**Background**

Thinning contractors and farmers clear young stands with light forestry cranes that normally carry a timber grapple. They need a hydraulic felling grapple with an accumulator: an attachment that takes the timber grapple's place, fells small trees, collects several of them upright, and then lays down and loads the bunch. It works in wet, frost, sap, grit and branches.

**Goals**

- Cut softwood stems up to 200 mm, in no more than 1.5 s at 40 l/min.
- Keep hold of the stems already cut while the next one is taken.
- Turn at least 80 degrees between felling upright and gripping from above, with 300 kg at the grip and only 170 bar.
- Load cut timber as an ordinary grapple does: opening at least 700 mm, load 300 kg, with no risk of cutting it.
- Keep hold of the load if a supply hose to the head bursts.
- Let the driver renew the cutting edges in the forest without dismantling the head.

**Constraints**

- The crane gives 170 to 200 bar and 20 to 50 l/min through one pair of oil passages in its rotator. No electric line passes the rotator. Anything electric must last 1,000 turning movements on its own supply.
- The rotator's shaft is 49.5 mm in diameter, with a 25 mm cross hole 30 mm above its end and two G3/8 ports 85 mm above its end. The crane's link pin is 262 mm above the cross hole.
- Mass with the 17 kg rotator: at most 210 kg.
- From the link pin to the lowest point, head upright: at most 1,100 mm.
- 150 a year, at a middle price.
- The maker is a small forestry equipment firm with general metalworking, machining, joining and finishing. Foundries, forges, plastics moulders, and hydraulic and electrical suppliers are within reach.

# The design

Sizes are in mm with the head upright: x to the rear, y to the far side, z up from the accumulator's top.

**What the brief loads**

- Lifting: 300 kg is 2.9 kN at the grip, 270 ahead of the tilt axis.
- Cutting: a 200 stem, with full pressure on the knife cylinder.
- Felling: a falling tree can overload the tilt, so the tilt must give way.
- Supply: one pair of oil lines must serve grip, cut, collect and tilt.

**1. Shear the stem, because oil power is scarce**

At 20 l/min and 170 bar the crane gives 5.7 kW. A chain saw depends on speed and would starve; a shear only slows down. A straight guillotine must travel over 200. With an 80 bore that takes 1.0 l, or 1.5 s at 40 l/min before any clearance, and it needs an anvil that opens.

I choose two swinging knives on one 80 bore cylinder. The stroke is 150, so a cut takes 0.756 l / 0.667 l/s = 1.1 s. At mid-stroke and 170 bar each knife gets 42.7 kN / cos 42° × 93 mm = 5.3 kN·m. Withdrawn, each 95 lever stands 26 degrees out of line with its link, clear of dead centre. Sliders between rails keep uneven cutting loads off the rod.

The blades are 10 mm wear steel with a 30 degree bevel. A milled shoulder takes the cut, so the three M12 screws only clamp. With the knives shut, those screws stand in front of the housing.

The blade points reach 207 ahead of the housing's front, because a gripped stem leans. At the blades, 54 above the housing's lower edge, the lean carries a 200 stem 54 × 49 / 654 = 4 further ahead, so its front edge lies at 204. Blades 8 shorter would end at 199 and leave it hanging by a strip. The housing's front posts stand 5 outside the points' swing.

**2. Tilt below the accumulator, to save height**

A tilt joint above the whole head is the obvious layout. But the accumulator's top reaches 110 behind the rotator's centre and would swing up by that much. The head would grow from about 1,030 to 1,140, over the limit.

So the accumulator stays on an upright hanger, and the frame with jaws and knives turns between the hanger's legs at z -457. To lay a bunch down, the jaws grip it and tilt it out of the open accumulator.

One 40 bore cylinder turns the frame through 92 degrees. At 170 bar it pushes 21.4 kN:

- upright: × 88 mm = 1.87 kN·m, against 0.80 from the load;
- jaws down: × 36 mm = 0.77 kN·m, against 0.14.

Even all 190 kg of the head, 300 ahead of the axis, would add only 0.56 kN·m.

Shock valves open at 210 bar, but behind the 1.2 orifice in the cylinder's base port. A falling tree that drives the rod in at 90 mm/s adds about 90 bar there, so a relief valve must go on the cylinder's side of it. A plated bar on the spine meets the hanger's nose as the upright stop.

**3. Make two jaws close together**

Two jaw cylinders would need synchronising, or the stem would wander off the knives' centre. One 70 bore cylinder lies inside the cross beam instead. Its base hangs on the far jaw's pivot pin and its rod pushes the near jaw's tail. Two 430 links, above and below, bring the far jaw along.

The weakest lever is fully shut: 65.4 kN × 46 mm = 3.0 kN·m at 170 bar. Half the load at each tip needs about 1.5 kN·m.

The lever pin sees 77 kN at 200 bar between ribs 164 apart, centre to centre. If the links carried nothing, that is 2.77 kN·m, or 441 MPa in a 40 pin, and 573 MPa at the holding valve's 260 bar, against a yield of 750. A 30 pin would see 1,046 MPa and yield. Both cylinder eyes therefore get 40 pins in 42CrMo4.

**4. Fit two arm cylinders in a 500 box**

Each accumulator arm needs 117 of stroke. Such a cylinder is at least 262 between pins, and half the box offers 242. Each cylinder therefore runs across to the opposite end, and the arms sit at two heights so the cylinders pass each other. At 45 bar each shut arm holds with 5.65 kN × 77 mm = 0.43 kN·m. The fingers fold against springs, so they slip out from behind a new stem.

**5. Drive five cylinders from two oil lines**

Pressure sets the order:

- Close line: the jaws grip; from 100 bar the accumulator opens; from 120 bar the knives cut.
- Open line: the knives withdraw and the accumulator closes through a 45 bar reducer; at 140 bar the jaws open.

A holding valve set to 260 bar keeps the jaws' oil in. A hand valve shuts off the knives for loading.

Tilt needs its own command. A cable would need a slip ring that the crane lacks, so a radio receiver and a 12 V, 2 Ah battery work a solenoid diverter. Without a signal it springs back to grip.

Only two hoses cross the tilt joint. They hang free in sleeves and must not bend below R50; I estimate R77 at the tightest, still to be tested.

**6. Build from plate at 150 a year**

Cast jaws and frames would need patterns and still need boring. Cut, folded and welded plate needs only jigs, and wear steel can go exactly where wood and ground rub.

The jaw barrel has a 5 wall: 26 MPa × 70 / (2 × 5) = 182 MPa at the holding valve's setting, in S355.

The rod shoulders behind the pistons reach about 328 MPa in the tilt cylinder at 210 bar and 344 MPa in the jaw cylinder at 260 bar, close to the 345 MPa yield of S355 over 16 mm thick, even before the piston's tightening. The rods need a wider shoulder or stronger steel.

**Making**

- Jaw ribs, webs, tips and lips, housing plates, hanger legs, blades: wear steel 450 HB, laser-cut; the lips are also rolled and bevelled.
- Frame, beam, spine, accumulator, links: S355, laser-cut, folded where needed, welded. The accumulator's fingers and the valve tray are S235.
- Pivot bores in welded pieces: line-bored or reamed after welding, because welding moves them.
- Bosses, hubs, cylinder bases: S355, turned. Rods: S355, ground and hard chromed.
- Glands and pistons: cast iron, turned; each gland's bore is the rod's bearing.
- Pins: 42CrMo4, turned or cut from bar tempered to 36 HRC, and ground.
- Manifold in steel and valve block in aluminium: milled and cross-drilled.
- Bought: diverter, cartridges, lock valve, radio, battery, bronze bushes, seals, hoses, fittings, screws. The rotator comes with the crane.

**Assembly**

1. Weld the frame with the housing's four posts bolted in as spacers; bore, paint, press in bushes.
2. Build the knives onto their cylinder, slide the set in from the front, pin it, fit the manifold.
3. Lay the jaw cylinder in the beam, thread in the links, hang the far jaw, then the near one.
4. Pin the hanger on. Slide the valves in from the rear on their tray, with the hidden hoses already tight.
5. Add the tilt cylinder and lock valve.
6. Set on the bench-built accumulator, add the radio, bolt the accumulator down under the socket's flange, and pin in the rotator.
7. Connect the remaining hoses, bleed, set the cartridges, cut trial stems.

In service, nipples feed the main pivots, and the knife pins' nipples are sunk so that stumps cannot strike them.

**Check against the brief**

- 200 stem: met on reach, 207 against 204 for a leaning stem; the cutting force needs trial stems.
- Cut in 1.5 s at 40 l/min: met, 1.1 s.
- Hold stems while taking the next: to be tested with real bunches.
- Tilt of 80 degrees with 300 kg at 170 bar: met, 92 degrees, for a load balanced at the grip.
- Opening of 700: met, 818 between the tips.
- Grip 300 kg: met on jaw torque, 3.0 kN·m against 1.5.
- Loading without cutting: not yet met. It is safe only while the lock valve is shut; if the driver forgets it, the knives cut from 120 bar. Their line needs a spring-closed valve that always lets them withdraw, and that the hanger pushes open only near upright; its place and hoses have to be worked out.
- Supply hose burst: met by the holding valve for the hoses that lead to it. Not yet met for the short hose from that valve to the jaw cylinder, whose burst would drop the load. The valve must sit on the cylinder's base port instead; its room behind the beam and a pilot hose have to be worked out.
- Edges renewed in place: met, three M12 screws per blade, reached with the knives shut.
- 1,000 movements: to be tested. The coil draws 2.5 A, so 2 Ah gives 2,880 s, or about 1,900 strokes of 1.5 s, before the receiver's own draw.
- Mass of 210 kg: to be weighed. The target weight is 172 kg with rotator; my estimate from the pieces is 190 kg.
- Height of 1,100: met, under 1,030 including the lowest hose loop.
- Middle price: not costed; parts and hours at 150 a year must be priced before release.
- Rotator's shaft: met, a 49.6 bore and a 25 pin take it, and its ports stand 23 above the socket.
- Wet, frost, sap, grit and branches: not shown. The rods have wipers and the radio is IP67, but the knife housing must be tried clogged and frozen, and the battery cold.

**Trade-offs I accept**

- Shut jaws press a single stem only down to 75; thinner ones are held in a bunch or askew. If a single one slips after the cut, the jaws must close further.
- The accumulator's throat stands 49 ahead of the knife housing's front, whose lower edge lies 654 lower, so a gripped stem leans about 4 degrees.
- Grip and tilt cannot move together.
- Near upright, the two tilt hoses rub on the spine; their sleeves take the wear. If the bend test wears one through, a guide must hold the hoses off.

**To do next**

The model that follows has neither the knives' new valve nor the holding valve on the jaw cylinder yet, and both hold up its release, as do the tilt's relief valve and the rods' shoulders. Once they are drawn:

1. Prove that the jaw cylinder holds 300 kg with its hose off.
2. Try the knives' new valve at both ends of the tilt.
3. Cut stems of 200 at 170 bar, frozen ones too.

design.py (build123d, millimetres) builds the pieces and their assembly, and ends with product, the parts list, where each made piece names the folder of its shop programs. Its other words: bodies: what moves as one, the first standing still; joins: how the copies of a body hold; joints: a tree, each at 0 in the pose drawn; stops: copies that meet at the end of a range; loops: pins that close a linkage; springs: their two ends; cables: drawn only; order: each copy with the way it comes from, and how far; show: about six seconds of the product at work; stands: false if it is held, hung or bolted down; mounted: what a wall, door or bench holds; part_of: the larger machine; yearly: how many are made in a year; spec: the ratings, loads, sizes and flows of such a product; drives: what moves each axis; tools: tool points with their payload. Part 1 of 4:

FILE: design.py
"""Hydraulic felling grapple for 200 mm stems, with accumulator and radio tilt.

Sizes are given with the head upright: x to the rear, y to the far side, z up,
zero midway between the accumulator's top front corners.
"""
from collections import namedtuple
from math import acos, atan2, ceil, cos, degrees, dist, floor, hypot, pi, radians, sin, tan

from build123d import *


# ---- Pose and ranges
HANG_HEIGHT = 756.7
TILT, TILT_RANGE = 32, 92
JAW, JAW_RANGE = 92, 100  # closed from wide open; shut, the jaws press a stem of 75 on the face plate
KNIFE_RANGE = 87
ARM_RANGE, FINGER_RANGE = 85, 85  # a finger folds 82 to slip out from behind the largest stem

# ---- Fits and shop sizes
PIN_PLAY = 0.05  # f7 pins in H7 holes
BUSH_WALL, BUSH_PRESS = 2, 0.06  # a bush's bore is drawn as it is after pressing
WELD_PLAY, SIDE_PLAY = 0.3, 0.5
EDGE, UNDERCUT, UNDERCUT_R = 0.5, 0.3, 1
PITCH = {5: 0.8, 6: 1, 8: 1.25, 10: 1.5, 12: 1.75, 20: 2.5}
TAP_DRILL = {5: 4.2, 6: 5, 8: 6.8, 10: 8.5, 12: 10.2}
CLEAR = {5: 5.5, 6: 6.6, 8: 9, 10: 11, 12: 13.5}
SINK = {6: 13.4, 12: 26.9}  # ISO 10642
CIRCLIP = {12: (11.5, 1), 20: (19, 1.2), 30: (28.6, 1.5)}  # DIN 471: groove, thickness
Port = namedtuple("Port", "d pitch drill seat flats ferrule reach rise bore")
G14 = Port(13.16, 1.337, 11.8, 20, 19, 16, 34, 18, 5)  # ISO 1179 G1/4
G38 = Port(16.66, 1.337, 15.25, 24, 22, 21, 38, 22, 8)  # ISO 1179 G3/8
STUD, PORT_THREAD, PORT_DEPTH, EXTENSION_L, ORIFICE = 12, 14, 16.5, 32, 1.2
Cavity = namedtuple("Cavity", "bores")  # the diameter and depth of each bore that a cartridge's seals run in
TWO_WAY, THREE_WAY = Cavity(((15.88, 33.3),)), Cavity(((17.48, 40), (15.88, 47.6)))  # SAE 10-2 and 10-3
UNF_D, UNF_PITCH, UNF_DEPTH = 22.23, 1.814, 14  # 7/8-14 UNF
CAVITY_RECESS, CAVITY_CORE, CAVITY_NOSE, CAVITY_LEAD = (24, 2.5), (20.5, 23.5), 15.4, 0.75
SIDE_PORT, MIDDLE_PORT, NOSE_PORT, CARTRIDGE_PITCH = 19.5, 36.5, 54, 33
Plug = namedtuple("Plug", "d length")
PLUG = Plug(7, 7.5)  # expander plug for a drilling of 6

# ---- Rotator and socket
ROTATOR_X, SHAFT_D, SHAFT_END, SHAFT_PORT_Z, SHAFT_FLAT = 190, 49.5, 18, 103, 26
SOCKET_D, SOCKET_BORE, SOCKET_H, SOCKET_PIN, SOCKET_PIN_Z = 70, 49.6, 65, 25, 48
LYNCH_PIN, LYNCH_AT, LYNCH_RING, LYNCH_WIRE = 8, 4.5, 38, 3.2
FLANGE_X, FLANGE_L, FLANGE_W, FLANGE_T = 210, 240, 170, 15
FLANGE_SCREWS = [(x, y) for x in (180, 240) for y in (-60, 60)]
FLANGE_SPARE_HOLES = [(x, y) for x in (126, 294) for y in (-38, 38)]

# ---- Hanger
TILT_AXIS, TILT_PIN, TILT_WASHER = (225, -457), 30, (44, 21, 8)
TILT_FLATS, PIN_STOP = 36, (8, 24)  # a square bar on the near leg keeps the pin from turning
HANGER_HALF, SIDE_T = 131, 10
HANGER_INNER = HANGER_HALF - SIDE_T
SIDE_FRONT, SIDE_REAR, LEG_R = 135, 262, 28
NOSE_X, NOSE_HALF, NOSE_JOINT, NOSE_BOTTOM, NOSE_T, NOSE_R = 71, 46, 165, -269, 5, 10
ROOF_FRONT, ROOF_T, ROOF_SCREWS, ROOF_THREAD = 160, 20, (178, 230), 24
TILT_BASE, LUG_T, LUG_GAP = (222, -62), 10, 27
KEEPER_SCREW, KEEPER_T = (238, -126), 6
TRAY_TOP, TRAY_T, TRAY_R, TRAY_FRONT, TRAY_BOTTOM = -205, 8, 10, 140, -268  # valve tray
TRAY_HALF, TRAY_BRIDGE = HANGER_INNER - SIDE_PLAY, 32
TRAY_SCREWS, TRAY_WASHER = [(194, -247), (248, -247)], (16, 8.4, 1.6)
BLOCK_Y, BLOCK_SIZE, BLOCK_ROW, BLOCK_GALLERY = 9, (80, 122, 66), 52, 27  # valve block
BLOCK_SCREWS = [(14, y) for y in (-46, 46)]
DIVERTER_SIZE, DIVERTER_PORT, DIVERTER_RING, SPOOL_Z = (50, 96, 54), 25, (12, 1.5), 24  # diverter
DIVERTER_SCREWS = [(x, y) for x in (8, 42) for y in (-40, 40)]
COIL_D, COIL_L, PLUG_H = 44, 54, 26

# ---- Accumulator
ACC_HALF, ACC_H, ACC_T, SHELF_T, ARM_ROOM = 250, 140, 6, 5, 53
SHELF_Z = -ACC_H + ACC_T + ARM_ROOM
ARM_Z = SHELF_Z - ARM_ROOM / 2
WALL_T, WALL_R, WALL_DEPTH, WALL_FLAT, WALL_GAP = 5, 10, 28, 60, 150
BOX_DEPTH, END_T = 72, 8
GUIDE_CENTRE, GUIDE_R, GUIDE_T, GUIDE_HALF = (-296, 0), 290, 5, 120
GUIDE_HEIGHTS = [(-24, 8), (0, 82), (24, 8)]
ARM_PIVOT, ARM_TAIL, ARM_KNEE, ARM_PIN = (28, -222), (82, -35), (-56, 79), 20
ARM_T, ARM_GAP, ARM_HUB_D, SKIN_T, SKIN_R = 6, 27, 32, 4, 8
ARM_H, ARM_HUB_L = ARM_GAP + 2 * ARM_T, ARM_ROOM - 2 * SIDE_PLAY
ARM_CORNERS = [(-58, -6), (-30, -33), (52, -42)]
FINGER_ANGLE, FINGER_L, FINGER_H, FINGER_BACK, FINGER_T, FINGER_PIN = 84, 165, 48, 32, 4, 12
FINGER_STOP = 10  # square bar
SPRING_HOOKS, HOOK_PIN, SPRING_D, SPRING_WIRE = [(14, 15), (112, 15)], 5, 18, 3  # finger spring
HOOK_OVER = (HOOK_PIN + SPRING_WIRE) / 2 + 0.05
SPRING_L, SPRING_FREE, SPRING_COILS = SPRING_HOOKS[1][0] - SPRING_HOOKS[0][0] + 2 * HOOK_OVER, 98, 22
ANCHOR, FORK_W, FORK_BACK = (50, 205), 36, 15  # anchor fork
FORK_REACH = ACC_HALF - END_T - ANCHOR[1]
GUARD_X, GUARD_T = 105, 5
RECEIVER_SCREWS = [(174, -152), (196, -176)]  # radio parts
BATTERY_SCREWS = [(178, -200), (198, -250)]

# ---- Frame
FACE_X, FACE_T, SPINE_HALF, SPINE_TOP, CHEEK_T = 55, 8, 62, -283, 8
FACE_BACK = FACE_X + FACE_T
JAW_Z, BEAM_HALF, BEAM_H, BEAM_T, BEAM_REAR, TAB_W = -400, 252, 96, 6, 190, 24
BEAM_TOP, BEAM_BOTTOM = JAW_Z + BEAM_H / 2, JAW_Z - BEAM_H / 2
WINDOW = [(76, 60), (182, 60), (182, 79), (162, 92), (76, 92)]  # in the cheeks, from the middle of the beam
CAP_T, CAP_REAR, STOP_BOLT, STOP_T, STOP_W = 6, 150, (66, 72), 8, 24
COVER_SLOPE, COVER_L, COVER_T, COVER_SCREW, COVER_BAR = 37, 95, 3, (82, 38), (20, 8)
BOSS_D, HEAVY_BOSS_D, TILT_HUB_R, TILT_EYE = 48, 56, 34, (322, -487)
RAM_NOTCH = (50, 126, 29)  # distance, direction and radius of the way for the jaw cylinder past the tilt tube
TILT_RAM_Y = -SPINE_HALF - LUG_T - LUG_GAP / 2
KNIFE_Z, KNIFE_ROOM, HOUSING_T = -606, 96, 6
HOUSING_TOP, HOUSING_BOTTOM = KNIFE_Z + KNIFE_ROOM / 2 + HOUSING_T, KNIFE_Z - KNIFE_ROOM / 2 - HOUSING_T
NECK_X, BOX_END, BOX_T, BOX_R, BOX_END_T, BOX_SCREW = 358, 624, 6, 14, 12, 30
BOX_HALF, BOX_TOP = KNIFE_ROOM / 2 + BOX_T, KNIFE_Z + KNIFE_ROOM / 2 + BOX_T
TONGUE_L, TONGUE_W, ROOT_GAP = 70, 52, 1.2  # the box is welded into the housing top along a tongue
PORT_WAY, RIM_NOTCH = 30, 30  # ways for the knife cylinder's ports, on the far side
LOBE = [(264, 118, 30), (172, 272, 50), (122, 314, 50), (26, 314, 26), (-4, 235, 120), (-16, 130, 10), (26, 72, 80), (43, 28, 25)]
RIM_PATH, RIM_T, RIM_R, RIM_WINDOW = [(356.5, 51.5), (261, 110), (166, 266), (119, 305), (58, 305)], 5, 10, (86, 24, 52)
POSTS, POST_D, POST_WALL = [(42, 301), (146, 258)], 20, 4  # the front ones stand clear of the blade points' swing
LOCK_AT, LOCK_Z, LOCK_SIZE, LOCK_SCREWS, LOCK_PORTS = 70, -595, (76, 72, 40), (64, 54), [(-19, 24), (19, 24)]
MANIFOLD_X, MANIFOLD_SIZE, ROW_Y, ROW_Z, HOLD_PORT_X = 384, (92, 116, 48), 5, 17, 26
MANIFOLD_SCREWS = [(HOLD_PORT_X + i * 18, ROW_Y + j * CARTRIDGE_PITCH / 2) for i in (-1, 1) for j in (-1, 1)]

# ---- Jaws, each about its own pivot and wide open
NEAR_PIVOT, FAR_PIVOT, JAW_PIN, LINK_PIN = (88, -215), (162, 215), 30, 30
HEAVY_PIN = 40  # at both eyes of the jaw cylinder, 77 kN
NEAR_LEVER, FAR_LEVER = (105, 32), (104, 157)
RIB_T, WEB_T, TIP_T, TIP_CHAMFER, LIP_T, LIP_BEVEL, LIP_LAND = 10, 8, 10, 28, 6, 30, 1.5
Jaw = namedtuple("Jaw", "side half back back_r tip_angle seat tip_l throat throat_r web lip_angle lip")
NEAR = Jaw(-1, 87, (-228, 73), 285, -115, 55, 92, (-305, 51), 220, [(-2, -84), (-112, -80)], -38, [(-22, 18), (0, 84), (29, 28)])
FAR = Jaw(1, 100, (-301, 92), 212, 115, 65, 102, (-354, 9), 253, [(-100, 114), (-142, 192)], 55, [(-43, 24), (0, 80), (43, 18)])
LINK_Z, LINK_T, LINK_W, LINK_NECK, EYE_W = 70, 10, 38, 27, 40
LINK_RING, LINK_EYE_L, LINK_EYE_NIPPLE = 6, 25, 18
LINK_EYE_Z = FAR.half - RIB_T - SIDE_PLAY - LINK_EYE_L
FORK_WAY, FORK_T, SPACER_X, SPACER_T, SPACER_W = 50, 6, 38, 20, 50  # each link pin is carried on both sides
SPACER_H = LINK_EYE_L + 2 * SIDE_PLAY
NEAR_BOSS_L = 2 * (NEAR.half - RIB_T - SIDE_PLAY)
FAR_BOSS_L = FAR.half - RIB_T - EYE_W / 2 - 2 * SIDE_PLAY
LINK_BOSS_L = NEAR.half - RIB_T - EYE_W / 2 - 2 * SIDE_PLAY
TILT_TUBE_L = 2 * (HANGER_INNER - SIDE_PLAY)
FLAG_T, FLAG_SCREW = 6, 40

# ---- Knives, each about its own pivot and withdrawn
KNIFE_PIVOT, KNIFE_PIN, KNIFE_RING, KNIFE_HUB_D = (86, 36), 35, 35, 52
BUSH_FLANGE = (47, 2)  # the flanges of the hubs' bushes set the blades' gap
KNIFE_HUB_L = KNIFE_ROOM - 2 * (BUSH_FLANGE[1] + SIDE_PLAY)
KNIFE_BOLT_Z, NIPPLE_WELL = HOUSING_TOP + 18, (18, 12, 0.8)  # the pins end flush underneath, with their nipples sunk
BLADE_T, BLADE_GAP, BLADE_BEVEL, BLADE_LAND, CARRIER_T = 10, 2, 30, 0.5, 20
BLADE_EDGE = [(-38, 31), (-84, 76), (-53, 248)]  # shut, the points pass the front of the largest stem, even if it leans
SHOULDER_X, SEAT_DEPTH, SEAT_R = 92, 5, 10  # the blade lies in a rebate, whose shoulder takes the cut
SEAT_PATH = [(-40, 44), (45, 44), (SHOULDER_X, 73), (SHOULDER_X, 210)]
BLADE_SCREWS = [(74, y) for y in (112, 142, 172)]  # they stand in front of the housing when the knives are shut
JIG_HOLES, JIG_HOLE_D = [(46, 12), (110, 100)], 8.5  # hold a carrier while its seat is milled
STEM_D = 200
KNIFE_LEVER = (95, 15)  # withdrawn, it stands 26 degrees out of line with its link
KNIFE_LINK, KNIFE_LINK_W, KNIFE_LINK_WAIST, KNIFE_LINK_T = 125, 50, 34, 12
CROSSHEAD_Y, CROSSHEAD_R, CROSSHEAD_BACK, CROSSHEAD_HALF = 36, 26, 38, 28
RAIL_X, RAIL_W, RAIL_T, RAIL_PLAY = (116, 350), 16, 8, 0.25  # they keep side loads off the rod
SLIDER_T, SLIDER_BACK, KEEL_T, KEEL_W = 12, 48, 15, 20

# ---- Cylinders
WORKING_BARS, ARM_BAR = (170, 200), 45  # the accumulator only holds, and is fed through a reducing valve
Ram = namedtuple("Ram", "bore od rod rod_thread gland_thread port base piston seal seal_w weld")
# Rod seal grooves are to ISO 5597; the smallest takes a slim seal, 20/26, which can be folded into it
RAM_40 = Ram(40, 50, 20, 14, 42, G14, 22, 20, 3, 5, 5)
RAM_70 = Ram(70, 80, 36, 27, 72, G38, 28, 30, 5, 8, 9)
RAM_80 = Ram(80, 92, 40, 30, 82, G38, 28, 30, 5, 8, 10)
FINE, RELIEF, SPIGOT, SPOT, ROOT_FACE, ROD_PLAY = 1.5, 3, 3, 2.5, 1, 0.09  # the rods' chrome takes 0.04 of their play
GLAND_HEAD, GLAND_IN, GLAND_THREAD, GLAND_NOSE, ANNULUS = 10, 46, 14, 13, 3
ROD_PORT_AT, WELD_PORT_H, ARM_PORT_TURNS, PILOT_D, PILOT_L = 39, 16, (40, 0), 8, 4
WIPER_DEPTH, WIPER_W, WIPER_LIP, WIPER_MOUTH, SEAL_BACK = 4, 5, 2, 2.75, 10  # wiper grooves: ISO 6195 A
PISTON_GROOVE, PISTON_GROOVE_W = 5.5, 4.2  # ISO 7425-1
ORING_Z, ORING_W, ORING_DEPTH = -23.9, 2.8, 1.6
BACKUP_T, SCARF_ANGLE, SCARF_GAP = 1.4, 30, 0.1  # a back-up ring lies on the dry side of each gland's O-ring
ORING_LEAD, ORING_LEAD_ANGLE = 0.5, 20  # ISO 3601-2 lead-in at the mouth of a piston's O-ring seat
RELIEF_DEPTH, LEAD_IN, SEAL_SQUEEZE, LIP_PLAY = 1.1, 1.7, 0.15, 0.25
SPANNER_D, SPANNER_DEPTH, OIL_D, BASE_THREAD = 4, 4, 10, 16
Eye = namedtuple("Eye", "pin r neck width")
EYE_20, EYE_TILT, EYE_40 = Eye(20, 20, 22, 25), Eye(20, 29, 30, 25), Eye(HEAVY_PIN, 33, 34, EYE_W)


# ---- Plane geometry
def polar(r, angle, about=(0, 0)):
    return about[0] + r * cos(radians(angle)), about[1] + r * sin(radians(angle))


def heading(a, b):
    return degrees(atan2(b[1] - a[1], b[0] - a[0]))


def swung(point, angle, about=(0, 0)):
    return polar(dist(point, about), heading(about, point) + angle, about)


def both_sides(half):
    """A half outline on the far side, followed by its mirror image."""
    return [*half, *((p[0], -p[1], *p[2:]) for p in reversed(half))]


def closed(spans):
    """A face from arcs (start, middle, end) or single points, joined by straight lines."""
    with BuildSketch() as sketch:
        with BuildLine():
            for span, after in zip(spans, spans[1:] + spans[:1]):
                if len(span) == 3:
                    ThreePointArc(*span)
                if dist(span[-1], after[0]) > 1e-6:
                    Line(span[-1], after[0])
        make_face()
    return sketch.sketch


def outline(corners):
    """A polygon of corners (x, y), or (x, y, radius) where one is rounded."""
    spans = []
    for before, corner, after in zip(corners[-1:] + corners, corners, corners[1:] + corners[:1]):
        if len(corner) == 2:
            spans.append([corner])
            continue
        back, r = heading(corner, before), corner[2]
        half = ((heading(corner, after) - back + 180) % 360 - 180) / 2
        leg, rise = r / abs(tan(radians(half))), r / abs(sin(radians(half))) - r
        spans.append([polar(leg, back, corner), polar(rise, back + half, corner), polar(leg, back + 2 * half, corner)])
    return closed(spans)


def wrapped(circles):
    """The outline of a belt laid anticlockwise round circles (x, y, radius); a negative radius is a hollow."""
    normals = [heading(a, b) - degrees(acos((a[2] - b[2]) / dist(a[:2], b[:2]))) for a, b in zip(circles, circles[1:] + circles[:1])]
    spans = []
    for (x, y, r), start, end in zip(circles, normals[-1:] + normals, normals):
        turn = (end - start) % 360 - (360 if r < 0 else 0)
        spans.append([polar(r, start + turn * k / 2, (x, y)) for k in range(3)] if r else [(x, y)])
    return closed(spans)


def beside(path, gap):
    """The polyline that runs gap to the left of path."""
    ways = [heading(a, b) for a, b in zip(path, path[1:])]
    turns = [(b - a + 180) % 360 - 180 for a, b in zip(ways[:1] + ways, ways + ways[-1:])]
    return [polar(gap / cos(radians(turn / 2)), way + turn / 2 + 90, p) for p, way, turn in zip(path, ways[:1] + ways, turns)], turns


def strip(path, t, r):
    """The section of a sheet t thick, bent with inner radius r along the centre line path."""
    sides = []
    for side in (1, -1):
        points, turns = beside(path, side * t / 2)
        sides += [(*p, r if turn * side > 0 else r + t) if turn else p for p, turn in zip(points, turns)][::side]
    return outline(sides)


def half_section(points):
    """Points (radius, z), to be revolved about z."""
    return Plane.XZ * outline(points)


def chamfered(points, size=1):
    """An outside profile (radius, z) with a chamfer at each end."""
    (r0, z0), *middle, (r1, z1) = points
    return [(r0 - size, z0), (r0, z0 + size), *middle, (r1, z1 - size), (r1 - size, z1)]


def drilled(d, depth):
    """What a 140 degree drill takes out below z = 0."""
    with BuildPart() as hole:
        revolve(half_section([(0, 0), (0, -depth - d / 2 * tan(radians(20))), (d / 2, -depth), (d / 2, 0)]), Axis.Z)
    return hole.part


def fit_hole(d, t):
    """An H7 hole through a plate t thick, with a lead-in on top."""
    with BuildPart() as hole:
        revolve(half_section([(0, 0), (d / 2, 0), (d / 2, t - EDGE), (d / 2 + EDGE, t), (0, t)]), Axis.Z)
    return hole.part


def tapped(d, depth, drill, drill_depth):
    with BuildPart() as hole:
        add(drilled(drill, drill_depth))
        Cylinder(d / 2, depth, align=HANGING)
    return hole.part


def plan(point, z=0, angle=0):
    return Pos(*point, z) * Rot(0, 0, angle)


def upright(y, point=(0, 0)):
    """Lays a piece's xy on xz, with its z running from y toward the near side."""
    return Pos(point[0], y, point[1]) * Rot(90, 0, 0)


def facing(origin, z, x=None):
    return Location(Plane(origin, x, z) if x else Plane(origin, z_dir=z))


UP, DOWN, FRONT, REAR, TO_NEAR, TO_FAR = (0, 0, 1), (0, 0, -1), (-1, 0, 0), (1, 0, 0), (0, -1, 0), (0, 1, 0)
STANDING, HANGING, FLIP = (Align.CENTER, Align.CENTER, Align.MIN), (Align.CENTER, Align.CENTER, Align.MAX), Rot(180, 0, 0)


# ---- Linkages
def jaw_tail(angle):
    return polar(NEAR_LEVER[0], NEAR_LEVER[1] - angle, NEAR_PIVOT)


def far_angle(near):
    """How far the links have closed the far jaw when the near jaw has closed by near."""
    pin = jaw_tail(near)
    span = dist(pin, FAR_PIVOT)
    corner = degrees(acos((FAR_LEVER[0] ** 2 + span**2 - JAW_LINK**2) / (2 * FAR_LEVER[0] * span)))
    return (heading(FAR_PIVOT, pin) - corner) % 360 - FAR_LEVER[1]


def crosshead_x(angle):
    x, y = polar(KNIFE_LEVER[0], KNIFE_LEVER[1] + angle, KNIFE_PIVOT)
    return x + (KNIFE_LINK**2 - (y - CROSSHEAD_Y) ** 2) ** 0.5


def knee(u, v):
    """A point u along the finger and v toward its back, in the arm's coordinates."""
    return polar(v, FINGER_ANGLE + 90, polar(u, FINGER_ANGLE, ARM_KNEE))


def arm_tail(angle):
    return polar(hypot(*ARM_TAIL), heading((0, 0), ARM_TAIL) + angle, ARM_PIVOT)


def stroke_sizes(ram, short, long, necks, step=1):
    """Barrel and rod lengths, in whole steps, of a cylinder that works between two pin distances."""
    dead = necks + ram.base + SPIGOT + ram.piston
    rod = step * floor((short - dead) / step)
    return SPIGOT + ram.piston + step * ceil((long - rod - dead) / step) + GLAND_IN, rod


JAW_LINK = ceil(dist(polar(*NEAR_LEVER, NEAR_PIVOT), polar(*FAR_LEVER, FAR_PIVOT)))
JAW_TAIL, FAR_TURN = jaw_tail(JAW), far_angle(JAW)
FAR_LINK_PIN = polar(FAR_LEVER[0], FAR_LEVER[1] + FAR_TURN, FAR_PIVOT)
TILT_SPAN = [dist(TILT_BASE, swung(TILT_EYE, a, TILT_AXIS)) for a in (TILT_RANGE, 0, TILT)]
JAW_SPAN = [dist(FAR_PIVOT, jaw_tail(a)) for a in (0, JAW_RANGE, JAW)]
ARM_SPAN = [dist(ANCHOR, arm_tail(a)) for a in (ARM_RANGE, 0)]
KNIFE_SPAN = [BOX_END - crosshead_x(a) for a in (0, KNIFE_RANGE)]
TILT_BARREL, TILT_ROD = stroke_sizes(RAM_40, *TILT_SPAN[:2], EYE_20.neck + EYE_TILT.neck)
ARM_BARREL, ARM_ROD = stroke_sizes(RAM_40, *ARM_SPAN, 2 * EYE_20.neck)
JAW_BARREL, JAW_ROD = stroke_sizes(RAM_70, *JAW_SPAN[:2], 2 * EYE_40.neck)
KNIFE_BARREL, KNIFE_ROD = stroke_sizes(RAM_80, *KNIFE_SPAN, CROSSHEAD_BACK, 0.02)  # the piston is the knives' stop, both ways

NOSE_PATH = both_sides([(NOSE_JOINT, HANGER_HALF - NOSE_T / 2), (SIDE_FRONT, HANGER_HALF - NOSE_T / 2), (NOSE_X + NOSE_T / 2, NOSE_HALF)])
WALL_PATH = both_sides([(WALL_T / 2, ACC_HALF), (WALL_DEPTH + WALL_T / 2, WALL_FLAT)])
TRAY_PATH = both_sides([(TRAY_BOTTOM, TRAY_HALF - TRAY_T / 2), (TRAY_TOP - TRAY_T / 2, TRAY_HALF - TRAY_T / 2)])
BOX_PATH = both_sides([(-KNIFE_ROOM / 2, BOX_HALF - BOX_T / 2), (BOX_HALF - BOX_T / 2, BOX_HALF - BOX_T / 2)])
FINGER_PATH = both_sides([(-16, (FINGER_H - FINGER_T) / 2), (FINGER_BACK - FINGER_T / 2, (FINGER_H - FINGER_T) / 2)])
STOP_HEEL = knee(-FINGER_STOP, FINGER_BACK)
SKIN_PATH = beside([polar(3, heading(STOP_HEEL, ARM_CORNERS[0]), STOP_HEEL), *ARM_CORNERS], SKIN_T / 2)[0]
NEAR_FLAGS = [polar(r, NEAR_LEVER[1]) for r in (FLAG_SCREW, NEAR_LEVER[0] - FLAG_SCREW)]
FAR_FLAG = polar(FLAG_SCREW, FAR_LEVER[1])
LOCK_WAY = heading(*RIM_PATH[:2])
LOCK_FACE = Plane((*polar(RIM_T / 2, LOCK_WAY - 90, polar(LOCK_AT, LOCK_WAY, RIM_PATH[0])), KNIFE_Z - LOCK_Z), (*polar(-1, LOCK_WAY), 0),
                  (*polar(1, LOCK_WAY - 90), 0))
LOCK_HOLES = [(i * LOCK_SCREWS[0] / 2, j * LOCK_SCREWS[1] / 2) for i in (-1, 1) for j in (-1, 1)]
KNIFE_PORT_Z = [RAM_80.base / 2, RAM_80.base + KNIFE_BARREL - ROD_PORT_AT]
BOX_SCREWS = [(BOX_END - MANIFOLD_X - x, y) for x, y in MANIFOLD_SCREWS]


# ---- Socket and hanger
def make_socket():
    with BuildPart() as part:
        add(sleeve(SOCKET_D, SOCKET_BORE, SOCKET_H))
        with Locations((0, 0, SOCKET_PIN_Z - FLANGE_T)):
            Cylinder(SOCKET_PIN / 2, 2 * SOCKET_D, rotation=(90, 0, 0), mode=Mode.SUBTRACT)
    return part.part


def make_socket_flange():
    with BuildPart() as part:
        with BuildSketch():
            with Locations((FLANGE_X, 0)):
                SlotOverall(FLANGE_L, FLANGE_W)
            with Locations(FLANGE_SPARE_HOLES):
                Circle(CLEAR[12] / 2 + 1, mode=Mode.SUBTRACT)
        extrude(amount=FLANGE_T)
        with Locations([(x, y, FLANGE_T) for x, y in FLANGE_SCREWS]):
            CounterSinkHole(CLEAR[12] / 2, SINK[12] / 2, counter_sink_angle=90)
    return part.part


def make_hanger_side():
    x, z = TILT_AXIS
    leg = [(192, NOSE_BOTTOM, 14), (228, -330, 90), (246, z + LEG_R, 16), (x - LEG_R, z + LEG_R, LEG_R), (x - LEG_R, z - LEG_R, LEG_R),
           (296, z - LEG_R, 45), (SIDE_REAR, -262, 150)]
    with BuildPart() as part:
        extrude(outline([(SIDE_FRONT, -ACC_T), (SIDE_FRONT, -ACC_H), (NOSE_JOINT, -ACC_H), (NOSE_JOINT, NOSE_BOTTOM), *leg,
                         (SIDE_REAR, -ACC_T)]), SIDE_T, UP)
        with Locations(TILT_AXIS):
            add(fit_hole(TILT_PIN, SIDE_T), mode=Mode.SUBTRACT)
        with Locations(TILT_BASE):
            Hole(EYE_20.pin / 2 + WELD_PLAY)
        with Locations(TRAY_SCREWS):
            Hole(CLEAR[8] / 2)
        with Locations([(x, -ACC_T - ROOF_T / 2) for x in ROOF_SCREWS]):
            Hole(CLEAR[10] / 2)
        with Locations(KEEPER_SCREW):
            Hole(10 / 2)
    return part.part


def make_hanger_nose():
    with BuildPart() as part:
        extrude(strip(NOSE_PATH, NOSE_T, NOSE_R), -ACC_H - NOSE_BOTTOM, UP)
    return part.part


def make_roof():
    with BuildPart() as part:
        extrude(outline(both_sides([(SIDE_REAR, HANGER_INNER), (ROOF_FRONT, HANGER_INNER)])), ROOF_T, UP)
        with Locations(FLANGE_SCREWS):
            Hole(12 / 2)
        with Locations([Plane((x, side * HANGER_INNER, ROOF_T / 2), z_dir=(0, side, 0)) for x in ROOF_SCREWS for side in (-1, 1)]):
            add(tapped(10, ROOF_THREAD, 8.5, ROOF_THREAD + 5), mode=Mode.SUBTRACT)
    return part.part


def make_roof_lug():
    drop = -ACC_T - ROOF_T - TILT_BASE[1]
    with BuildPart() as part:
        extrude(wrapped([(26, drop, 0), (-26, drop, 0), (0, 0, EYE_20.r)]), LUG_T, UP)
        add(fit_hole(EYE_20.pin, LUG_T), mode=Mode.SUBTRACT)
    return part.part


def make_pin_keeper():
    top, (x, z) = (ROOF_SCREWS[1], -ACC_T - ROOF_T / 2), KEEPER_SCREW
    with BuildPart() as part:
        extrude(wrapped([(*top, 9.5), (198, -30, -16), (206, -62, 14), (204, -98, -16), (x, z, 15), (236, -60, 13)]), KEEPER_T, UP)
        with Locations(top, KEEPER_SCREW):
            Hole(CLEAR[10] / 2)
        with Locations(TILT_BASE):
            Hole((EYE_20.pin + WELD_PLAY) / 2)
    return part.part


def make_pin_stop():
    side, length = PIN_STOP
    with BuildPart() as part:
        Box(side, length, side, align=(Align.MIN, Align.CENTER, Align.MIN))
    return part.part


def make_valve_tray():
    """Lies along z; x is up. The web is cut back for the cartridges and the tilt cylinder."""
    length, ear = SIDE_REAR - TRAY_FRONT, TRAY_TOP - TRAY_T - TRAY_R - 4
    with BuildPart() as part:
        extrude(strip(TRAY_PATH, TRAY_T, TRAY_R), length, UP)
        with Locations((ear, 0, TRAY_BRIDGE)):
            Box(50, 300, length, align=(Align.MIN, Align.CENTER, Align.MIN), mode=Mode.SUBTRACT)
        with Locations([(z, 0, x - TRAY_FRONT) for x, z in TRAY_SCREWS]):
            Cylinder(8 / 2, 300, rotation=(90, 0, 0), mode=Mode.SUBTRACT)
        with Locations([(TRAY_TOP, -BLOCK_Y - y, x) for x, y in BLOCK_SCREWS]):
            Cylinder(CLEAR[8] / 2, 3 * TRAY_T, rotation=(0, 90, 0), mode=Mode.SUBTRACT)
    return part.part


# ---- Accumulator
def make_accumulator_top():
    with BuildPart() as part:
        extrude(outline(both_sides([(300, 60, 20), (SIDE_REAR, 128, 20), (165, 140, 40), (97, ACC_HALF, 10), (0, ACC_HALF),
                                    (-34, GUIDE_HALF)])), ACC_T, UP)
        with Locations(GUIDE_CENTRE):
            Hole(GUIDE_R)
        with Locations(FLANGE_SCREWS):
            Hole(CLEAR[12] / 2)
        with Locations((ARM_PIVOT[0], -ARM_PIVOT[1])):
            add(fit_hole(ARM_PIN, ACC_T), mode=Mode.SUBTRACT)
    return part.part


def make_accumulator_bottom():
    with BuildPart() as part:
        extrude(outline(both_sides([(SIDE_FRONT - 2, 140, 20), (100, ACC_HALF, 25), (-6, ACC_HALF, 8), (WALL_DEPTH - 8, WALL_FLAT, 40)])),
                ACC_T, UP)
        with Locations(ARM_PIVOT):
            add(fit_hole(ARM_PIN, ACC_T), mode=Mode.SUBTRACT)
    return part.part


def on_wall(side):
    """The plane where the wall's outer wing on that side is cut back for an arm."""
    bend, end = ((x, side * y) for x, y in WALL_PATH[1::-1])
    return Plane((*polar(WALL_GAP - WALL_FLAT, heading(bend, end), bend), 0), (*polar(1, heading(bend, end)), 0), UP)


def make_accumulator_wall():
    height = ACC_H - 2 * ACC_T
    with BuildPart() as part:
        extrude(strip(WALL_PATH, WALL_T, WALL_R), height, UP)
        with Locations(on_wall(-1), on_wall(1).offset(height - ARM_ROOM)):
            Box(ACC_HALF, 3 * WALL_T, ARM_ROOM, align=(Align.MIN, Align.CENTER, Align.MIN), mode=Mode.SUBTRACT)
    return part.part


def make_shelf():
    bend, end = beside(WALL_PATH, WALL_T / 2)[0][2:]
    inner = polar(60, heading(bend, end), bend)
    with BuildPart() as part:
        extrude(outline([end, (BOX_DEPTH, -ACC_HALF), (BOX_DEPTH, -170, 20), (40, inner[1]), inner]), SHELF_T, UP)
        with Locations(ARM_PIVOT):
            add(fit_hole(ARM_PIN, SHELF_T), mode=Mode.SUBTRACT)
    return part.part


def make_end_plate():
    front, bottom, z = WALL_T + 1.2, SHELF_Z + SHELF_T, -ACC_H - ARM_Z
    with BuildPart() as part:
        extrude(outline([(front, -ACC_T), (front, bottom), (BOX_DEPTH, bottom), (BOX_DEPTH, -ACC_T)]), END_T, UP)
        with Locations((ANCHOR[0], z)):
            Hole(CLEAR[12] / 2)
        with Locations((19, -21), (19, -54)):
            Hole(4)
    return part.part


def lip(r, t, heights, bevel=0):
    """A rolled strip on edge about z, from r outward, that rises and falls through (angle, height)."""
    with BuildPart() as part:
        for (a, low), (b, high) in zip(heights, heights[1:]):
            sections = []
            for k in range(7):
                h = low + (high - low) * k / 6
                top = [(r + t, h - bevel), (r + LIP_LAND, h)] if bevel else [(r + t, h)]
                sections.append(Rot(0, 0, a + (b - a) * k / 6) * half_section([(r, 0), (r + t, 0), *top, (r, h)]))
            loft(sections)
    return part.part


def make_stem_guide():
    return lip(GUIDE_R, GUIDE_T, GUIDE_HEIGHTS)


def make_radio_guard():
    with BuildPart() as part:
        extrude(outline([(214, -ACC_H), (136, -ACC_H), (162, -266, 6), (214, -266, 6)]), GUARD_T, UP)
        with Locations([plan(p) * FLIP for p in RECEIVER_SCREWS + BATTERY_SCREWS]):
            CounterSinkHole(CLEAR[6] / 2, SINK[6] / 2, counter_sink_angle=90)
    return part.part


def make_anchor_fork():
    """x runs from the end plate to the pin."""
    with BuildPart() as part:
        Box(FORK_REACH + FORK_W / 2, FORK_W, ARM_H, align=(Align.MIN, Align.CENTER, Align.CENTER))
        with Locations((FORK_BACK, 0, 0)):
            Box(2 * FORK_REACH, 2 * FORK_W, ARM_GAP, align=(Align.MIN, Align.CENTER, Align.CENTER), mode=Mode.SUBTRACT)
        with Locations((FORK_REACH, 0, 0)):
            Hole(EYE_20.pin / 2)
        Cylinder(12 / 2, 2 * FORK_BACK, rotation=(0, 90, 0), mode=Mode.SUBTRACT)
    return part.part


def make_arm_plate():
    x, y = ARM_TAIL
    knuckle = [(*knee(-16, -16), 20), (*knee(16, -16), 15), (*knee(22, 20), 8), knee(0, FINGER_BACK - FINGER_STOP), knee(0, FINGER_BACK),
               STOP_HEEL]
    back = [(*ARM_CORNERS[0], SKIN_R + SKIN_T), (*ARM_CORNERS[1], SKIN_R + SKIN_T), ARM_CORNERS[2]]
    with BuildPart() as part:
        extrude(outline([*back, (x - 6, y - 18, 14), (x + 18, y - 18, 17), (x + 18, y + 14, 14), (14, 28, 40), (-26, 36, 30), *knuckle]),
                ARM_T, UP)
        Hole((ARM_HUB_D + WELD_PLAY) / 2)
        with Locations(ARM_TAIL):
            add(fit_hole(EYE_20.pin, ARM_T), mode=Mode.SUBTRACT)
        with Locations(ARM_KNEE):
            add(fit_hole(FINGER_PIN, ARM_T), mode=Mode.SUBTRACT)
        with Locations(knee(*SPRING_HOOKS[0])):
            Hole(HOOK_PIN / 2)
    return part.part


def make_arm_skin():
    with BuildPart() as part:
        extrude(strip(SKIN_PATH, SKIN_T, SKIN_R), ARM_GAP, UP)
    return part.part


def make_finger_stop():
    """Lies between the arm plates, and takes the end of the finger's back."""
    with BuildPart() as part:
        Box(FINGER_STOP, ARM_GAP, FINGER_STOP, align=(Align.MAX, Align.CENTER, Align.MIN))
    return part.part


def make_arm_hub():
    return sleeve(ARM_HUB_D, ARM_PIN + 2 * BUSH_WALL, ARM_HUB_L)


def make_finger():
    """Lies along z from its pin; x points to its back, whose end is the stop."""
    side = [(FINGER_BACK + 1, 0), (FINGER_BACK + 1, FINGER_L), (6, FINGER_L, 4), (-16, 45, 60), (-16, -16, 15), (16, -16, 15), (16, 0)]
    with BuildPart() as part:
        extrude(strip(FINGER_PATH, FINGER_T, FINGER_T), FINGER_L, both=True)
        extrude(Plane.XZ * outline(side), FINGER_H, both=True, mode=Mode.INTERSECT)
        Cylinder(FINGER_PIN / 2, 2 * FINGER_H, rotation=(90, 0, 0), mode=Mode.SUBTRACT)
        with Locations((SPRING_HOOKS[1][1], 0, SPRING_HOOKS[1][0])):
            Cylinder(HOOK_PIN / 2, 2 * FINGER_H, rotation=(90, 0, 0), mode=Mode.SUBTRACT)
    return part.part


def make_finger_spring():
    with BuildPart() as part:
        add(ring(SPRING_D, SPRING_D - 2 * SPRING_WIRE, SPRING_L))
        with Locations((0, 0, HOOK_OVER), (0, 0, SPRING_L - HOOK_OVER)):
            Cylinder(HOOK_OVER - SPRING_WIRE / 2, 2 * SPRING_D, rotation=(90, 0, 0), mode=Mode.SUBTRACT)
    return part.part


# ---- Frame
def make_face_plate():
    half = [(SPINE_TOP, SPINE_HALF), (BEAM_TOP, SPINE_HALF, 12), (BEAM_TOP, BEAM_HALF), (BEAM_BOTTOM, BEAM_HALF),
            (BEAM_BOTTOM, SPINE_HALF, 12), (HOUSING_TOP + 22, SPINE_HALF, 24), (HOUSING_TOP, 86)]
    with BuildPart() as part:
        extrude(outline([(y, z, *r) for z, y, *r in both_sides(half)]), FACE_T, UP)
        with Locations((0, BEAM_TOP - BEAM_T / 2), (0, BEAM_BOTTOM + BEAM_T / 2)):
            Box(TAB_W + WELD_PLAY, BEAM_T + WELD_PLAY, 3 * FACE_T, mode=Mode.SUBTRACT)
    return part.part


def make_beam_plate():
    tab = [(FACE_BACK, TAB_W / 2), (FACE_X + 1, TAB_W / 2), (FACE_X + 1, -TAB_W / 2), (FACE_BACK, -TAB_W / 2)]
    rear = [(124, -BEAM_HALF, 12), (138, -205, 30), (138, -140, 25), (BEAM_REAR, -112, 20), (BEAM_REAR, 150, 60), (204, BEAM_HALF, 30)]
    seat = BOSS_D + WELD_PLAY
    with BuildPart() as part:
        extrude(outline([(FACE_BACK, -BEAM_HALF), *rear, (FACE_BACK, BEAM_HALF), *tab]), BEAM_T, UP)
        with Locations(FAR_PIVOT):
            Hole((HEAVY_BOSS_D + WELD_PLAY) / 2)
        with Locations(NEAR_PIVOT):
            Hole(seat / 2)
            Box(seat, 30, 3 * BEAM_T, align=(Align.MAX, Align.CENTER, Align.CENTER), mode=Mode.SUBTRACT)
    return part.part


def link_window(side):
    return outline([(x, JAW_Z + side * z, 4) for x, z in WINDOW][::side])


def make_upper_cheek():
    ridge = (CAP_REAR, SPINE_TOP)
    with BuildPart() as part:
        extrude(outline([(FACE_BACK, SPINE_TOP), (FACE_BACK, BEAM_TOP), (BEAM_REAR + 14, BEAM_TOP), polar(COVER_L, -COVER_SLOPE, ridge),
                         ridge]), CHEEK_T, UP)
        extrude(link_window(1), CHEEK_T, UP, mode=Mode.SUBTRACT)
    return part.part


def tube_seat(t):
    """What the tilt tube and the jaw cylinder take out of a plate t thick."""
    away, direction, r = RAM_NOTCH
    with BuildPart() as part:
        with BuildSketch():
            with Locations(TILT_AXIS):
                Circle((BOSS_D + WELD_PLAY) / 2)
            with Locations(polar(away, direction, TILT_AXIS)):
                Circle(r)
        extrude(amount=t)
    return part.part


def make_lower_cheek():
    with BuildPart() as part:
        extrude(wrapped([(FACE_BACK, BEAM_BOTTOM, 0), (FACE_BACK, HOUSING_TOP, 0), (284, HOUSING_TOP, 0), (*TILT_AXIS, TILT_HUB_R),
                         (BEAM_REAR, BEAM_BOTTOM, 0)]), CHEEK_T, UP)
        extrude(link_window(-1), CHEEK_T, UP, mode=Mode.SUBTRACT)
        with Locations((KNIFE_PIVOT[0], KNIFE_BOLT_Z)):
            Hole(CLEAR[10] / 2)
        add(tube_seat(CHEEK_T), mode=Mode.SUBTRACT)
    return part.part


def make_spine_cap():
    x, y = STOP_BOLT
    r = STOP_W / 2
    with BuildPart() as part:
        extrude(outline(both_sides([(CAP_REAR, SPINE_HALF), (x + r + 8, SPINE_HALF, 6), (x + r, y + r, 11), (x - r, y + r, 11)])),
                CAP_T, UP)
        with Locations((x, y), (x, -y)):
            Hole(CLEAR[8] / 2)
    return part.part


def make_stop_bar():
    with BuildPart() as part:
        with BuildSketch():
            SlotCenterToCenter(2 * STOP_BOLT[1], STOP_W, rotation=90)
            with GridLocations(0, 2 * STOP_BOLT[1], 1, 2):
                Circle(CLEAR[8] / 2, mode=Mode.SUBTRACT)
        extrude(amount=STOP_T)
    return part.part


def make_cover_bar():
    with BuildPart() as part:
        Box(COVER_BAR[0], 2 * (SPINE_HALF - CHEEK_T), COVER_BAR[1], align=STANDING)
        with GridLocations(0, 2 * COVER_SCREW[1], 1, 2):
            Hole(6 / 2)
    return part.part


def make_spine_cover():
    with BuildPart() as part:
        extrude(outline(both_sides([(COVER_L, SPINE_HALF, 4), (1, SPINE_HALF, 2)])), COVER_T, UP)
        with Locations(both_sides([COVER_SCREW])):
            Hole(CLEAR[6] / 2)
    return part.part


def make_tilt_lug():
    with BuildPart() as part:
        extrude(wrapped([(*TILT_AXIS, TILT_HUB_R), (*TILT_EYE, 24)]), LUG_T, UP)
        add(tube_seat(LUG_T), mode=Mode.SUBTRACT)
        with Locations(TILT_EYE):
            add(fit_hole(EYE_TILT.pin, LUG_T), mode=Mode.SUBTRACT)
    return part.part


def housing_plate(rear):
    with BuildPart() as part:
        extrude(outline(both_sides([*rear, *LOBE])), HOUSING_T, UP)
        with Locations([plan(p, HOUSING_T) * FLIP for p in both_sides([KNIFE_PIVOT])]):
            add(fit_hole(KNIFE_PIN, HOUSING_T), mode=Mode.SUBTRACT)
        with Locations(both_sides(POSTS)):
            Hole(CLEAR[10] / 2)
    return part.part


def make_housing_top():
    with BuildPart() as part:
        add(housing_plate([(NECK_X, BOX_HALF + 6)]))
        with BuildSketch(), Locations((NECK_X, 0)):
            SlotOverall(2 * (TONGUE_L + ROOT_GAP), TONGUE_W + 2 * ROOT_GAP)
        extrude(amount=HOUSING_T, mode=Mode.SUBTRACT)
    return part.part


def make_housing_bottom():
    return housing_plate([(BOX_END, BOX_HALF), (NECK_X + 10, BOX_HALF, 40)])


def make_rail():
    with BuildPart() as part:
        Box(RAIL_X[1] - RAIL_X[0], RAIL_W, RAIL_T, align=(Align.MIN, Align.CENTER, Align.MIN))
    return part.part


def rim():
    x, width, height = RIM_WINDOW
    with BuildPart() as part:
        extrude(strip(RIM_PATH, RIM_T, RIM_R), KNIFE_ROOM / 2, both=True)
        with BuildSketch(Plane.XZ.offset(-RIM_PATH[-1][1])):
            with Locations((x, 0)):
                SlotOverall(height, width, rotation=90)
        extrude(amount=RIM_T, both=True, mode=Mode.SUBTRACT)
    return part.part


def make_housing_rim():
    with BuildPart() as part:
        add(rim())
        with Locations(LOCK_FACE), Locations(LOCK_HOLES):
            Hole(5 / 2, 2 * RIM_T)
    return part.part


def make_far_rim():
    with BuildPart() as part:
        add(rim())
        with BuildSketch(Plane((*RIM_PATH[0], 0), LOCK_FACE.x_dir, LOCK_FACE.z_dir)):
            RectangleRounded(2 * RIM_NOTCH, PORT_WAY, 4)
        extrude(amount=RIM_T, both=True, mode=Mode.SUBTRACT)
    return part.part


def make_rear_box():
    """Lies along z from its rear end; x is up."""
    length = BOX_END - NECK_X
    with BuildPart() as part:
        extrude(strip(BOX_PATH, BOX_T, BOX_R), length, UP)
        with BuildSketch(Plane.YZ.offset(BOX_HALF - BOX_T)), Locations((0, length)):
            SlotOverall(2 * TONGUE_L, TONGUE_W, rotation=90)
        extrude(amount=BOX_T)
        with BuildSketch(Plane.XZ.offset(-BOX_HALF)):
            for end, port in zip((0, length), KNIFE_PORT_Z):
                with Locations((0, end)):
                    SlotCenterToCenter(2 * abs(end - port), PORT_WAY, rotation=90)
        extrude(amount=BOX_T, mode=Mode.SUBTRACT)
        with Locations([(BOX_HALF, y, z) for z, y in BOX_SCREWS]):
            Cylinder(6 / 2, 3 * BOX_T, rotation=(0, 90, 0), mode=Mode.SUBTRACT)
    return part.part


def make_box_end():
    with BuildPart() as part:
        extrude(outline(both_sides([(BOX_HALF, BOX_HALF, BOX_R + BOX_T), (HOUSING_BOTTOM - KNIFE_Z, BOX_HALF)])), BOX_END_T, UP)
        with GridLocations(2 * BOX_SCREW, 0, 2, 1):
            Hole(CLEAR[12] / 2)
    return part.part


def make_post():
    return ring(POST_D, POST_D - 2 * POST_WALL, KNIFE_ROOM)


# ---- Valve blocks
Drilling = namedtuple("Drilling", "at out d depth mouth")  # mouth: a port, a cavity, a plug, a screw's thread, or None


def port_hole(port):
    return tapped(port.d, PORT_THREAD, port.drill, PORT_DEPTH)


def cavity_hole(cavity):
    steps, top = [(0, 0)], 0
    for d, depth in (CAVITY_RECESS, (UNF_D, UNF_DEPTH), CAVITY_CORE):
        steps, top = [*steps, (d / 2, -top), (d / 2, -depth)], depth
    for d, depth in cavity.bores:
        steps, top = [*steps, (d / 2 + CAVITY_LEAD, -top), (d / 2, -top - CAVITY_LEAD / tan(radians(30))), (d / 2, -depth)], depth
    with BuildPart() as hole:
        revolve(half_section([*steps, (0, -top)]), Axis.Z)
    return hole.part


def screw_hole(m, at, out, depth):
    return Drilling(at, out, TAP_DRILL[m], depth + 3 * PITCH[m], m)


def mouth_of(drilling):
    """Its x points up, or to the rear on a level face."""
    return facing(drilling.at, drilling.out, REAR if drilling.out[2] else UP)


def valve_block(size, drillings):
    with BuildPart() as part:
        Box(*size, align=(Align.MIN, Align.CENTER, Align.MIN))
        for drilling in drillings.values():
            mouth = drilling.mouth
            with Locations(mouth_of(drilling)):
                add(drilled(drilling.d, drilling.depth), mode=Mode.SUBTRACT)
                if isinstance(mouth, Port):
                    add(port_hole(mouth), mode=Mode.SUBTRACT)
                elif isinstance(mouth, Cavity):
                    add(cavity_hole(mouth), mode=Mode.SUBTRACT)
                elif isinstance(mouth, Plug):
                    add(drilled(mouth.d, mouth.length + 0.5), mode=Mode.SUBTRACT)
                elif mouth:
                    Cylinder(mouth / 2, drilling.depth - 3 * PITCH[mouth], align=HANGING, mode=Mode.SUBTRACT)
    return part.part

def manifold_drillings():
    """Close feed -> knife sequence -> knife base, and -> holding valve -> jaw base.
    Open feed -> knife rod, and -> jaw sequence -> jaw rod and the holding valve's pilot."""
    length, half, height = MANIFOLD_SIZE[0], MANIFOLD_SIZE[1] / 2, MANIFOLD_SIZE[2]
    close_y, open_y, side_x, feed = ROW_Y - CARTRIDGE_PITCH, ROW_Y + CARTRIDGE_PITCH, length - SIDE_PORT, length - MIDDLE_PORT - 4
    return {
        "knife sequence": Drilling((length, close_y, ROW_Z), REAR, CAVITY_NOSE, MIDDLE_PORT + 6, TWO_WAY),
        "jaw holding": Drilling((length, ROW_Y, ROW_Z), REAR, CAVITY_NOSE, length - HOLD_PORT_X + 4, THREE_WAY),
        "jaw sequence": Drilling((length, open_y, ROW_Z), REAR, CAVITY_NOSE, MIDDLE_PORT + 6, TWO_WAY),
        "close": Drilling((0, close_y, ROW_Z), FRONT, OIL_D, feed, G38),
        "open": Drilling((0, open_y, ROW_Z), FRONT, OIL_D, feed, G38),
        "close link": Drilling((length - MIDDLE_PORT, -half, ROW_Z), TO_NEAR, 6, half + ROW_Y, PLUG),
        "pilot link": Drilling((side_x, half, ROW_Z), TO_FAR, 6, half - ROW_Y, PLUG),
        "knife base": Drilling((side_x, -half, ROW_Z), TO_NEAR, 8, half + close_y, G38),
        "knife rod": Drilling((HOLD_PORT_X + 4, half, ROW_Z), TO_FAR, 8, half - open_y, G38),
        "jaw base": Drilling((HOLD_PORT_X, ROW_Y, height), UP, 8, height - ROW_Z, G38),
        "jaw rod": Drilling((side_x, ROW_Y, height), UP, 8, height - ROW_Z, G38),
        **{f"screw {n}": Drilling((*p, height), UP, CLEAR[6], height + 1, None) for n, p in enumerate(MANIFOLD_SCREWS)},
    }


def block_drillings():
    """Close line: diverter -> outlet, and -> arm sequence -> arm rods and the holding valve's pilot.
    Open line: diverter -> outlet, and -> reducer -> holding valve -> arm bases."""
    length, half, height, x, flange_x = BLOCK_SIZE[0], BLOCK_SIZE[1] / 2, BLOCK_SIZE[2], BLOCK_ROW, DIVERTER_SIZE[0] / 2
    close_z = MIDDLE_PORT + 1.5
    return {
        "arm sequence": Drilling((x, -CARTRIDGE_PITCH, 0), DOWN, CAVITY_NOSE, MIDDLE_PORT + 6, TWO_WAY),
        "arm holding": Drilling((x, 0, 0), DOWN, CAVITY_NOSE, NOSE_PORT + 4, THREE_WAY),
        "reducer": Drilling((x, CARTRIDGE_PITCH, 0), DOWN, CAVITY_NOSE, MIDDLE_PORT + 6, TWO_WAY),
        "close in": Drilling((flange_x, -DIVERTER_PORT, height), UP, OIL_D, height - close_z, None),
        "open in": Drilling((flange_x, DIVERTER_PORT, height), UP, OIL_D, height - SIDE_PORT, None),
        "close": Drilling((0, -BLOCK_GALLERY, close_z), FRONT, 8, x, G38),
        "open": Drilling((0, BLOCK_GALLERY, SIDE_PORT), FRONT, 8, x, G38),
        "reduced link": Drilling((x, half, MIDDLE_PORT), TO_FAR, 6, half, PLUG),
        "rod link": Drilling((x, -half, SIDE_PORT), TO_NEAR, 6, half, PLUG),
        "near arm rod": Drilling((length, 0, SIDE_PORT), REAR, 6, length - x, G14),
        "far arm rod": Drilling((length, -CARTRIDGE_PITCH, SIDE_PORT), REAR, 6, length - x, G14),
        "near arm base": Drilling((x, half, NOSE_PORT), TO_FAR, 6, half, G14),
        "far arm base": Drilling((x, -half, NOSE_PORT), TO_NEAR, 6, half, G14),
        **{f"tray screw {n}": screw_hole(8, (*p, 0), DOWN, 20) for n, p in enumerate(BLOCK_SCREWS)},
        **{f"diverter screw {n}": screw_hole(6, (*p, height), UP, 13) for n, p in enumerate(DIVERTER_SCREWS)},
    }


MANIFOLD_WAYS, BLOCK_WAYS = manifold_drillings(), block_drillings()


def make_manifold():
    return valve_block(MANIFOLD_SIZE, MANIFOLD_WAYS)


def make_valve_block():
    return valve_block(BLOCK_SIZE, BLOCK_WAYS)


# ---- Sleeves and pins
def ring(od, bore, length):
    with BuildPart() as part:
        Cylinder(od / 2, length, align=STANDING)
        Hole(bore / 2)
    return part.part


def groove(d, z, width, outer=120):
    return Pos(0, 0, z) * ring(outer, d, width)


def undercut(d):
    """The round relief between a pin's head, at z = 0, and its ground shank."""
    with BuildPart() as relief:
        with Locations((0, 0, UNDERCUT_R)):
            Torus(d / 2 - UNDERCUT + UNDERCUT_R, UNDERCUT_R)
    return relief.part


def sleeve(od, bore, length):
    with BuildPart() as part:
        add(ring(od, bore, length))
        chamfer(part.edges().filter_by(GeomType.CIRCLE), EDGE)
    return part.part


BUSH_L, LONG_BUSH_L = 40, 50
BUSH_SEAT, KNIFE_SEAT, HEAVY_SEAT = (pin + 2 * BUSH_WALL for pin in (JAW_PIN, KNIFE_PIN, HEAVY_PIN))


def boss(length, od=BOSS_D, seat=BUSH_SEAT, nipple=None):
    """Takes one bush, or if it is long one at each end, and a grease nipple."""
    with BuildPart() as part:
        add(sleeve(od, seat, length))
        with Locations(Plane((od / 2, 0, nipple or length / 2), z_dir=(1, 0, 0))):
            Hole(6 / 2, od / 2)
    return part.part


def make_tilt_tube():
    return boss(TILT_TUBE_L)


def make_near_boss():
    return boss(NEAR_BOSS_L)


def make_far_boss():
    return boss(FAR_BOSS_L, HEAVY_BOSS_D, HEAVY_SEAT)


def make_link_boss():
    return boss(LINK_BOSS_L, HEAVY_BOSS_D, HEAVY_SEAT)


def make_link_eye():
    return boss(LINK_EYE_L, nipple=LINK_EYE_NIPPLE)


def make_knife_boss():
    return sleeve(BOSS_D, BUSH_SEAT, BUSH_L)


def make_knife_hub():
    return sleeve(KNIFE_HUB_D, KNIFE_SEAT, KNIFE_HUB_L)


ClipPin = namedtuple("ClipPin", "d grip head_d head_h")
PIN_END, END_PLAY = 4, 0.3
SOCKET_PIN_SIZE = ClipPin(SOCKET_PIN, SOCKET_D + LYNCH_AT + LYNCH_PIN, 34, 8)
LYNCH_HOLE = LYNCH_PIN + 0.5
ARM_PIN_SIZE = ClipPin(ARM_PIN, ACC_T + ARM_ROOM + SHELF_T, 28, 4)
EYE_PIN_SIZE = ClipPin(EYE_20.pin, ARM_H, 28, 4)
FINGER_PIN_SIZE = ClipPin(FINGER_PIN, FINGER_H, 18, 2)
TILT_EYE_PIN_SIZE = ClipPin(EYE_TILT.pin, LUG_GAP + 2 * LUG_T, 28, 4)
JAW_LINK_PIN_SIZE = ClipPin(LINK_PIN, RIB_T + SPACER_H + FORK_T, 38, 3)
KNIFE_LINK_PIN_SIZE = ClipPin(JAW_PIN, BUSH_L + 2 * (SIDE_PLAY + KNIFE_LINK_T), 38, 5)


def clip_pin_profile(size):
    r, head = (size.d - PIN_PLAY) / 2, size.head_d / 2
    return chamfered([(head, -size.head_h), (head, 0), (r, 0), (r, size.grip + PIN_END + 1)])


def clip_pin(size):
    """A headed pin with a DIN 471 groove; z = 0 is under its head."""
    profile, (root, thickness) = clip_pin_profile(size), CIRCLIP[size.d]
    with BuildPart() as part:
        add(turned(profile))
        add([undercut(size.d), groove(root, size.grip + END_PLAY, thickness + 0.1)], mode=Mode.SUBTRACT)
    return part.part


def make_socket_pin():
    with BuildPart() as part:
        add(turned(clip_pin_profile(SOCKET_PIN_SIZE)))
        add(undercut(SOCKET_PIN), mode=Mode.SUBTRACT)
        with Locations((0, 0, SOCKET_D + LYNCH_AT)):
            Cylinder(LYNCH_HOLE / 2, 2 * SOCKET_PIN, rotation=(0, 90, 0), mode=Mode.SUBTRACT)
    return part.part


def make_arm_pin():
    return clip_pin(ARM_PIN_SIZE)


def make_eye_pin():
    return clip_pin(EYE_PIN_SIZE)


def make_finger_pin():
    return clip_pin(FINGER_PIN_SIZE)


def make_tilt_eye_pin():
    return clip_pin(TILT_EYE_PIN_SIZE)


def make_jaw_link_pin():
    return clip_pin(JAW_LINK_PIN_SIZE)


def make_knife_link_pin():
    return clip_pin(KNIFE_LINK_PIN_SIZE)


def shank(d, start, end):
    return [((d - PIN_PLAY) / 2, start), ((d - PIN_PLAY) / 2, end)]


TILT_GRIP, TILT_THREAD, TILT_THREAD_L = 2 * HANGER_HALF, 20, 37
TILT_PIN_PROFILE = chamfered([(21, -8), (21, 0), *shank(TILT_PIN, 0, TILT_GRIP), (TILT_THREAD / 2, TILT_GRIP),
                              (TILT_THREAD / 2, TILT_GRIP + TILT_THREAD_L)])
TILT_BASE_PIN_PROFILE = chamfered(shank(EYE_20.pin, -KEEPER_T, HANGER_HALF + TILT_RAM_Y + LUG_GAP / 2 + LUG_T + 1))
NEAR_PIN_PROFILE = chamfered(shank(JAW_PIN, -FLAG_T, 2 * NEAR.half + 1))
LEVER_PIN_PROFILE, FAR_PIN_PROFILE = (
    chamfered([*shank(JAW_PIN, -FLAG_T, 0), *shank(HEAVY_PIN, 0, 2 * jaw.half + 1)]) for jaw in (NEAR, FAR))
KNIFE_PIN_HOLE = KNIFE_BOLT_Z - HOUSING_BOTTOM
KNIFE_PIN_PROFILE = chamfered(shank(KNIFE_PIN, 0, KNIFE_PIN_HOLE + 14))
GREASE_Z = HOUSING_T + KNIFE_ROOM / 2


def turned(profile):
    with BuildPart() as part:
        revolve(half_section([(0, profile[0][1]), *profile, (0, profile[-1][1])]), Axis.Z)
    return part.part


def make_tilt_pin():
    with BuildPart() as part:
        add(turned(TILT_PIN_PROFILE))
        add(undercut(TILT_PIN), mode=Mode.SUBTRACT)
        with GridLocations(2 * TILT_FLATS, 0, 2, 1):
            Box(TILT_FLATS, TILT_FLATS, TILT_FLATS, align=HANGING, mode=Mode.SUBTRACT)
    return part.part


def make_tilt_base_pin():
    return turned(TILT_BASE_PIN_PROFILE)


def make_near_jaw_pin():
    return turned(NEAR_PIN_PROFILE)


def heavy_pin(profile):
    """Its spigot, below z = 0, takes the flag."""
    with BuildPart() as part:
        add(turned(profile))
        add(FLIP * undercut(JAW_PIN), mode=Mode.SUBTRACT)
    return part.part


def make_lever_pin():
    return heavy_pin(LEVER_PIN_PROFILE)


def make_far_jaw_pin():
    return heavy_pin(FAR_PIN_PROFILE)
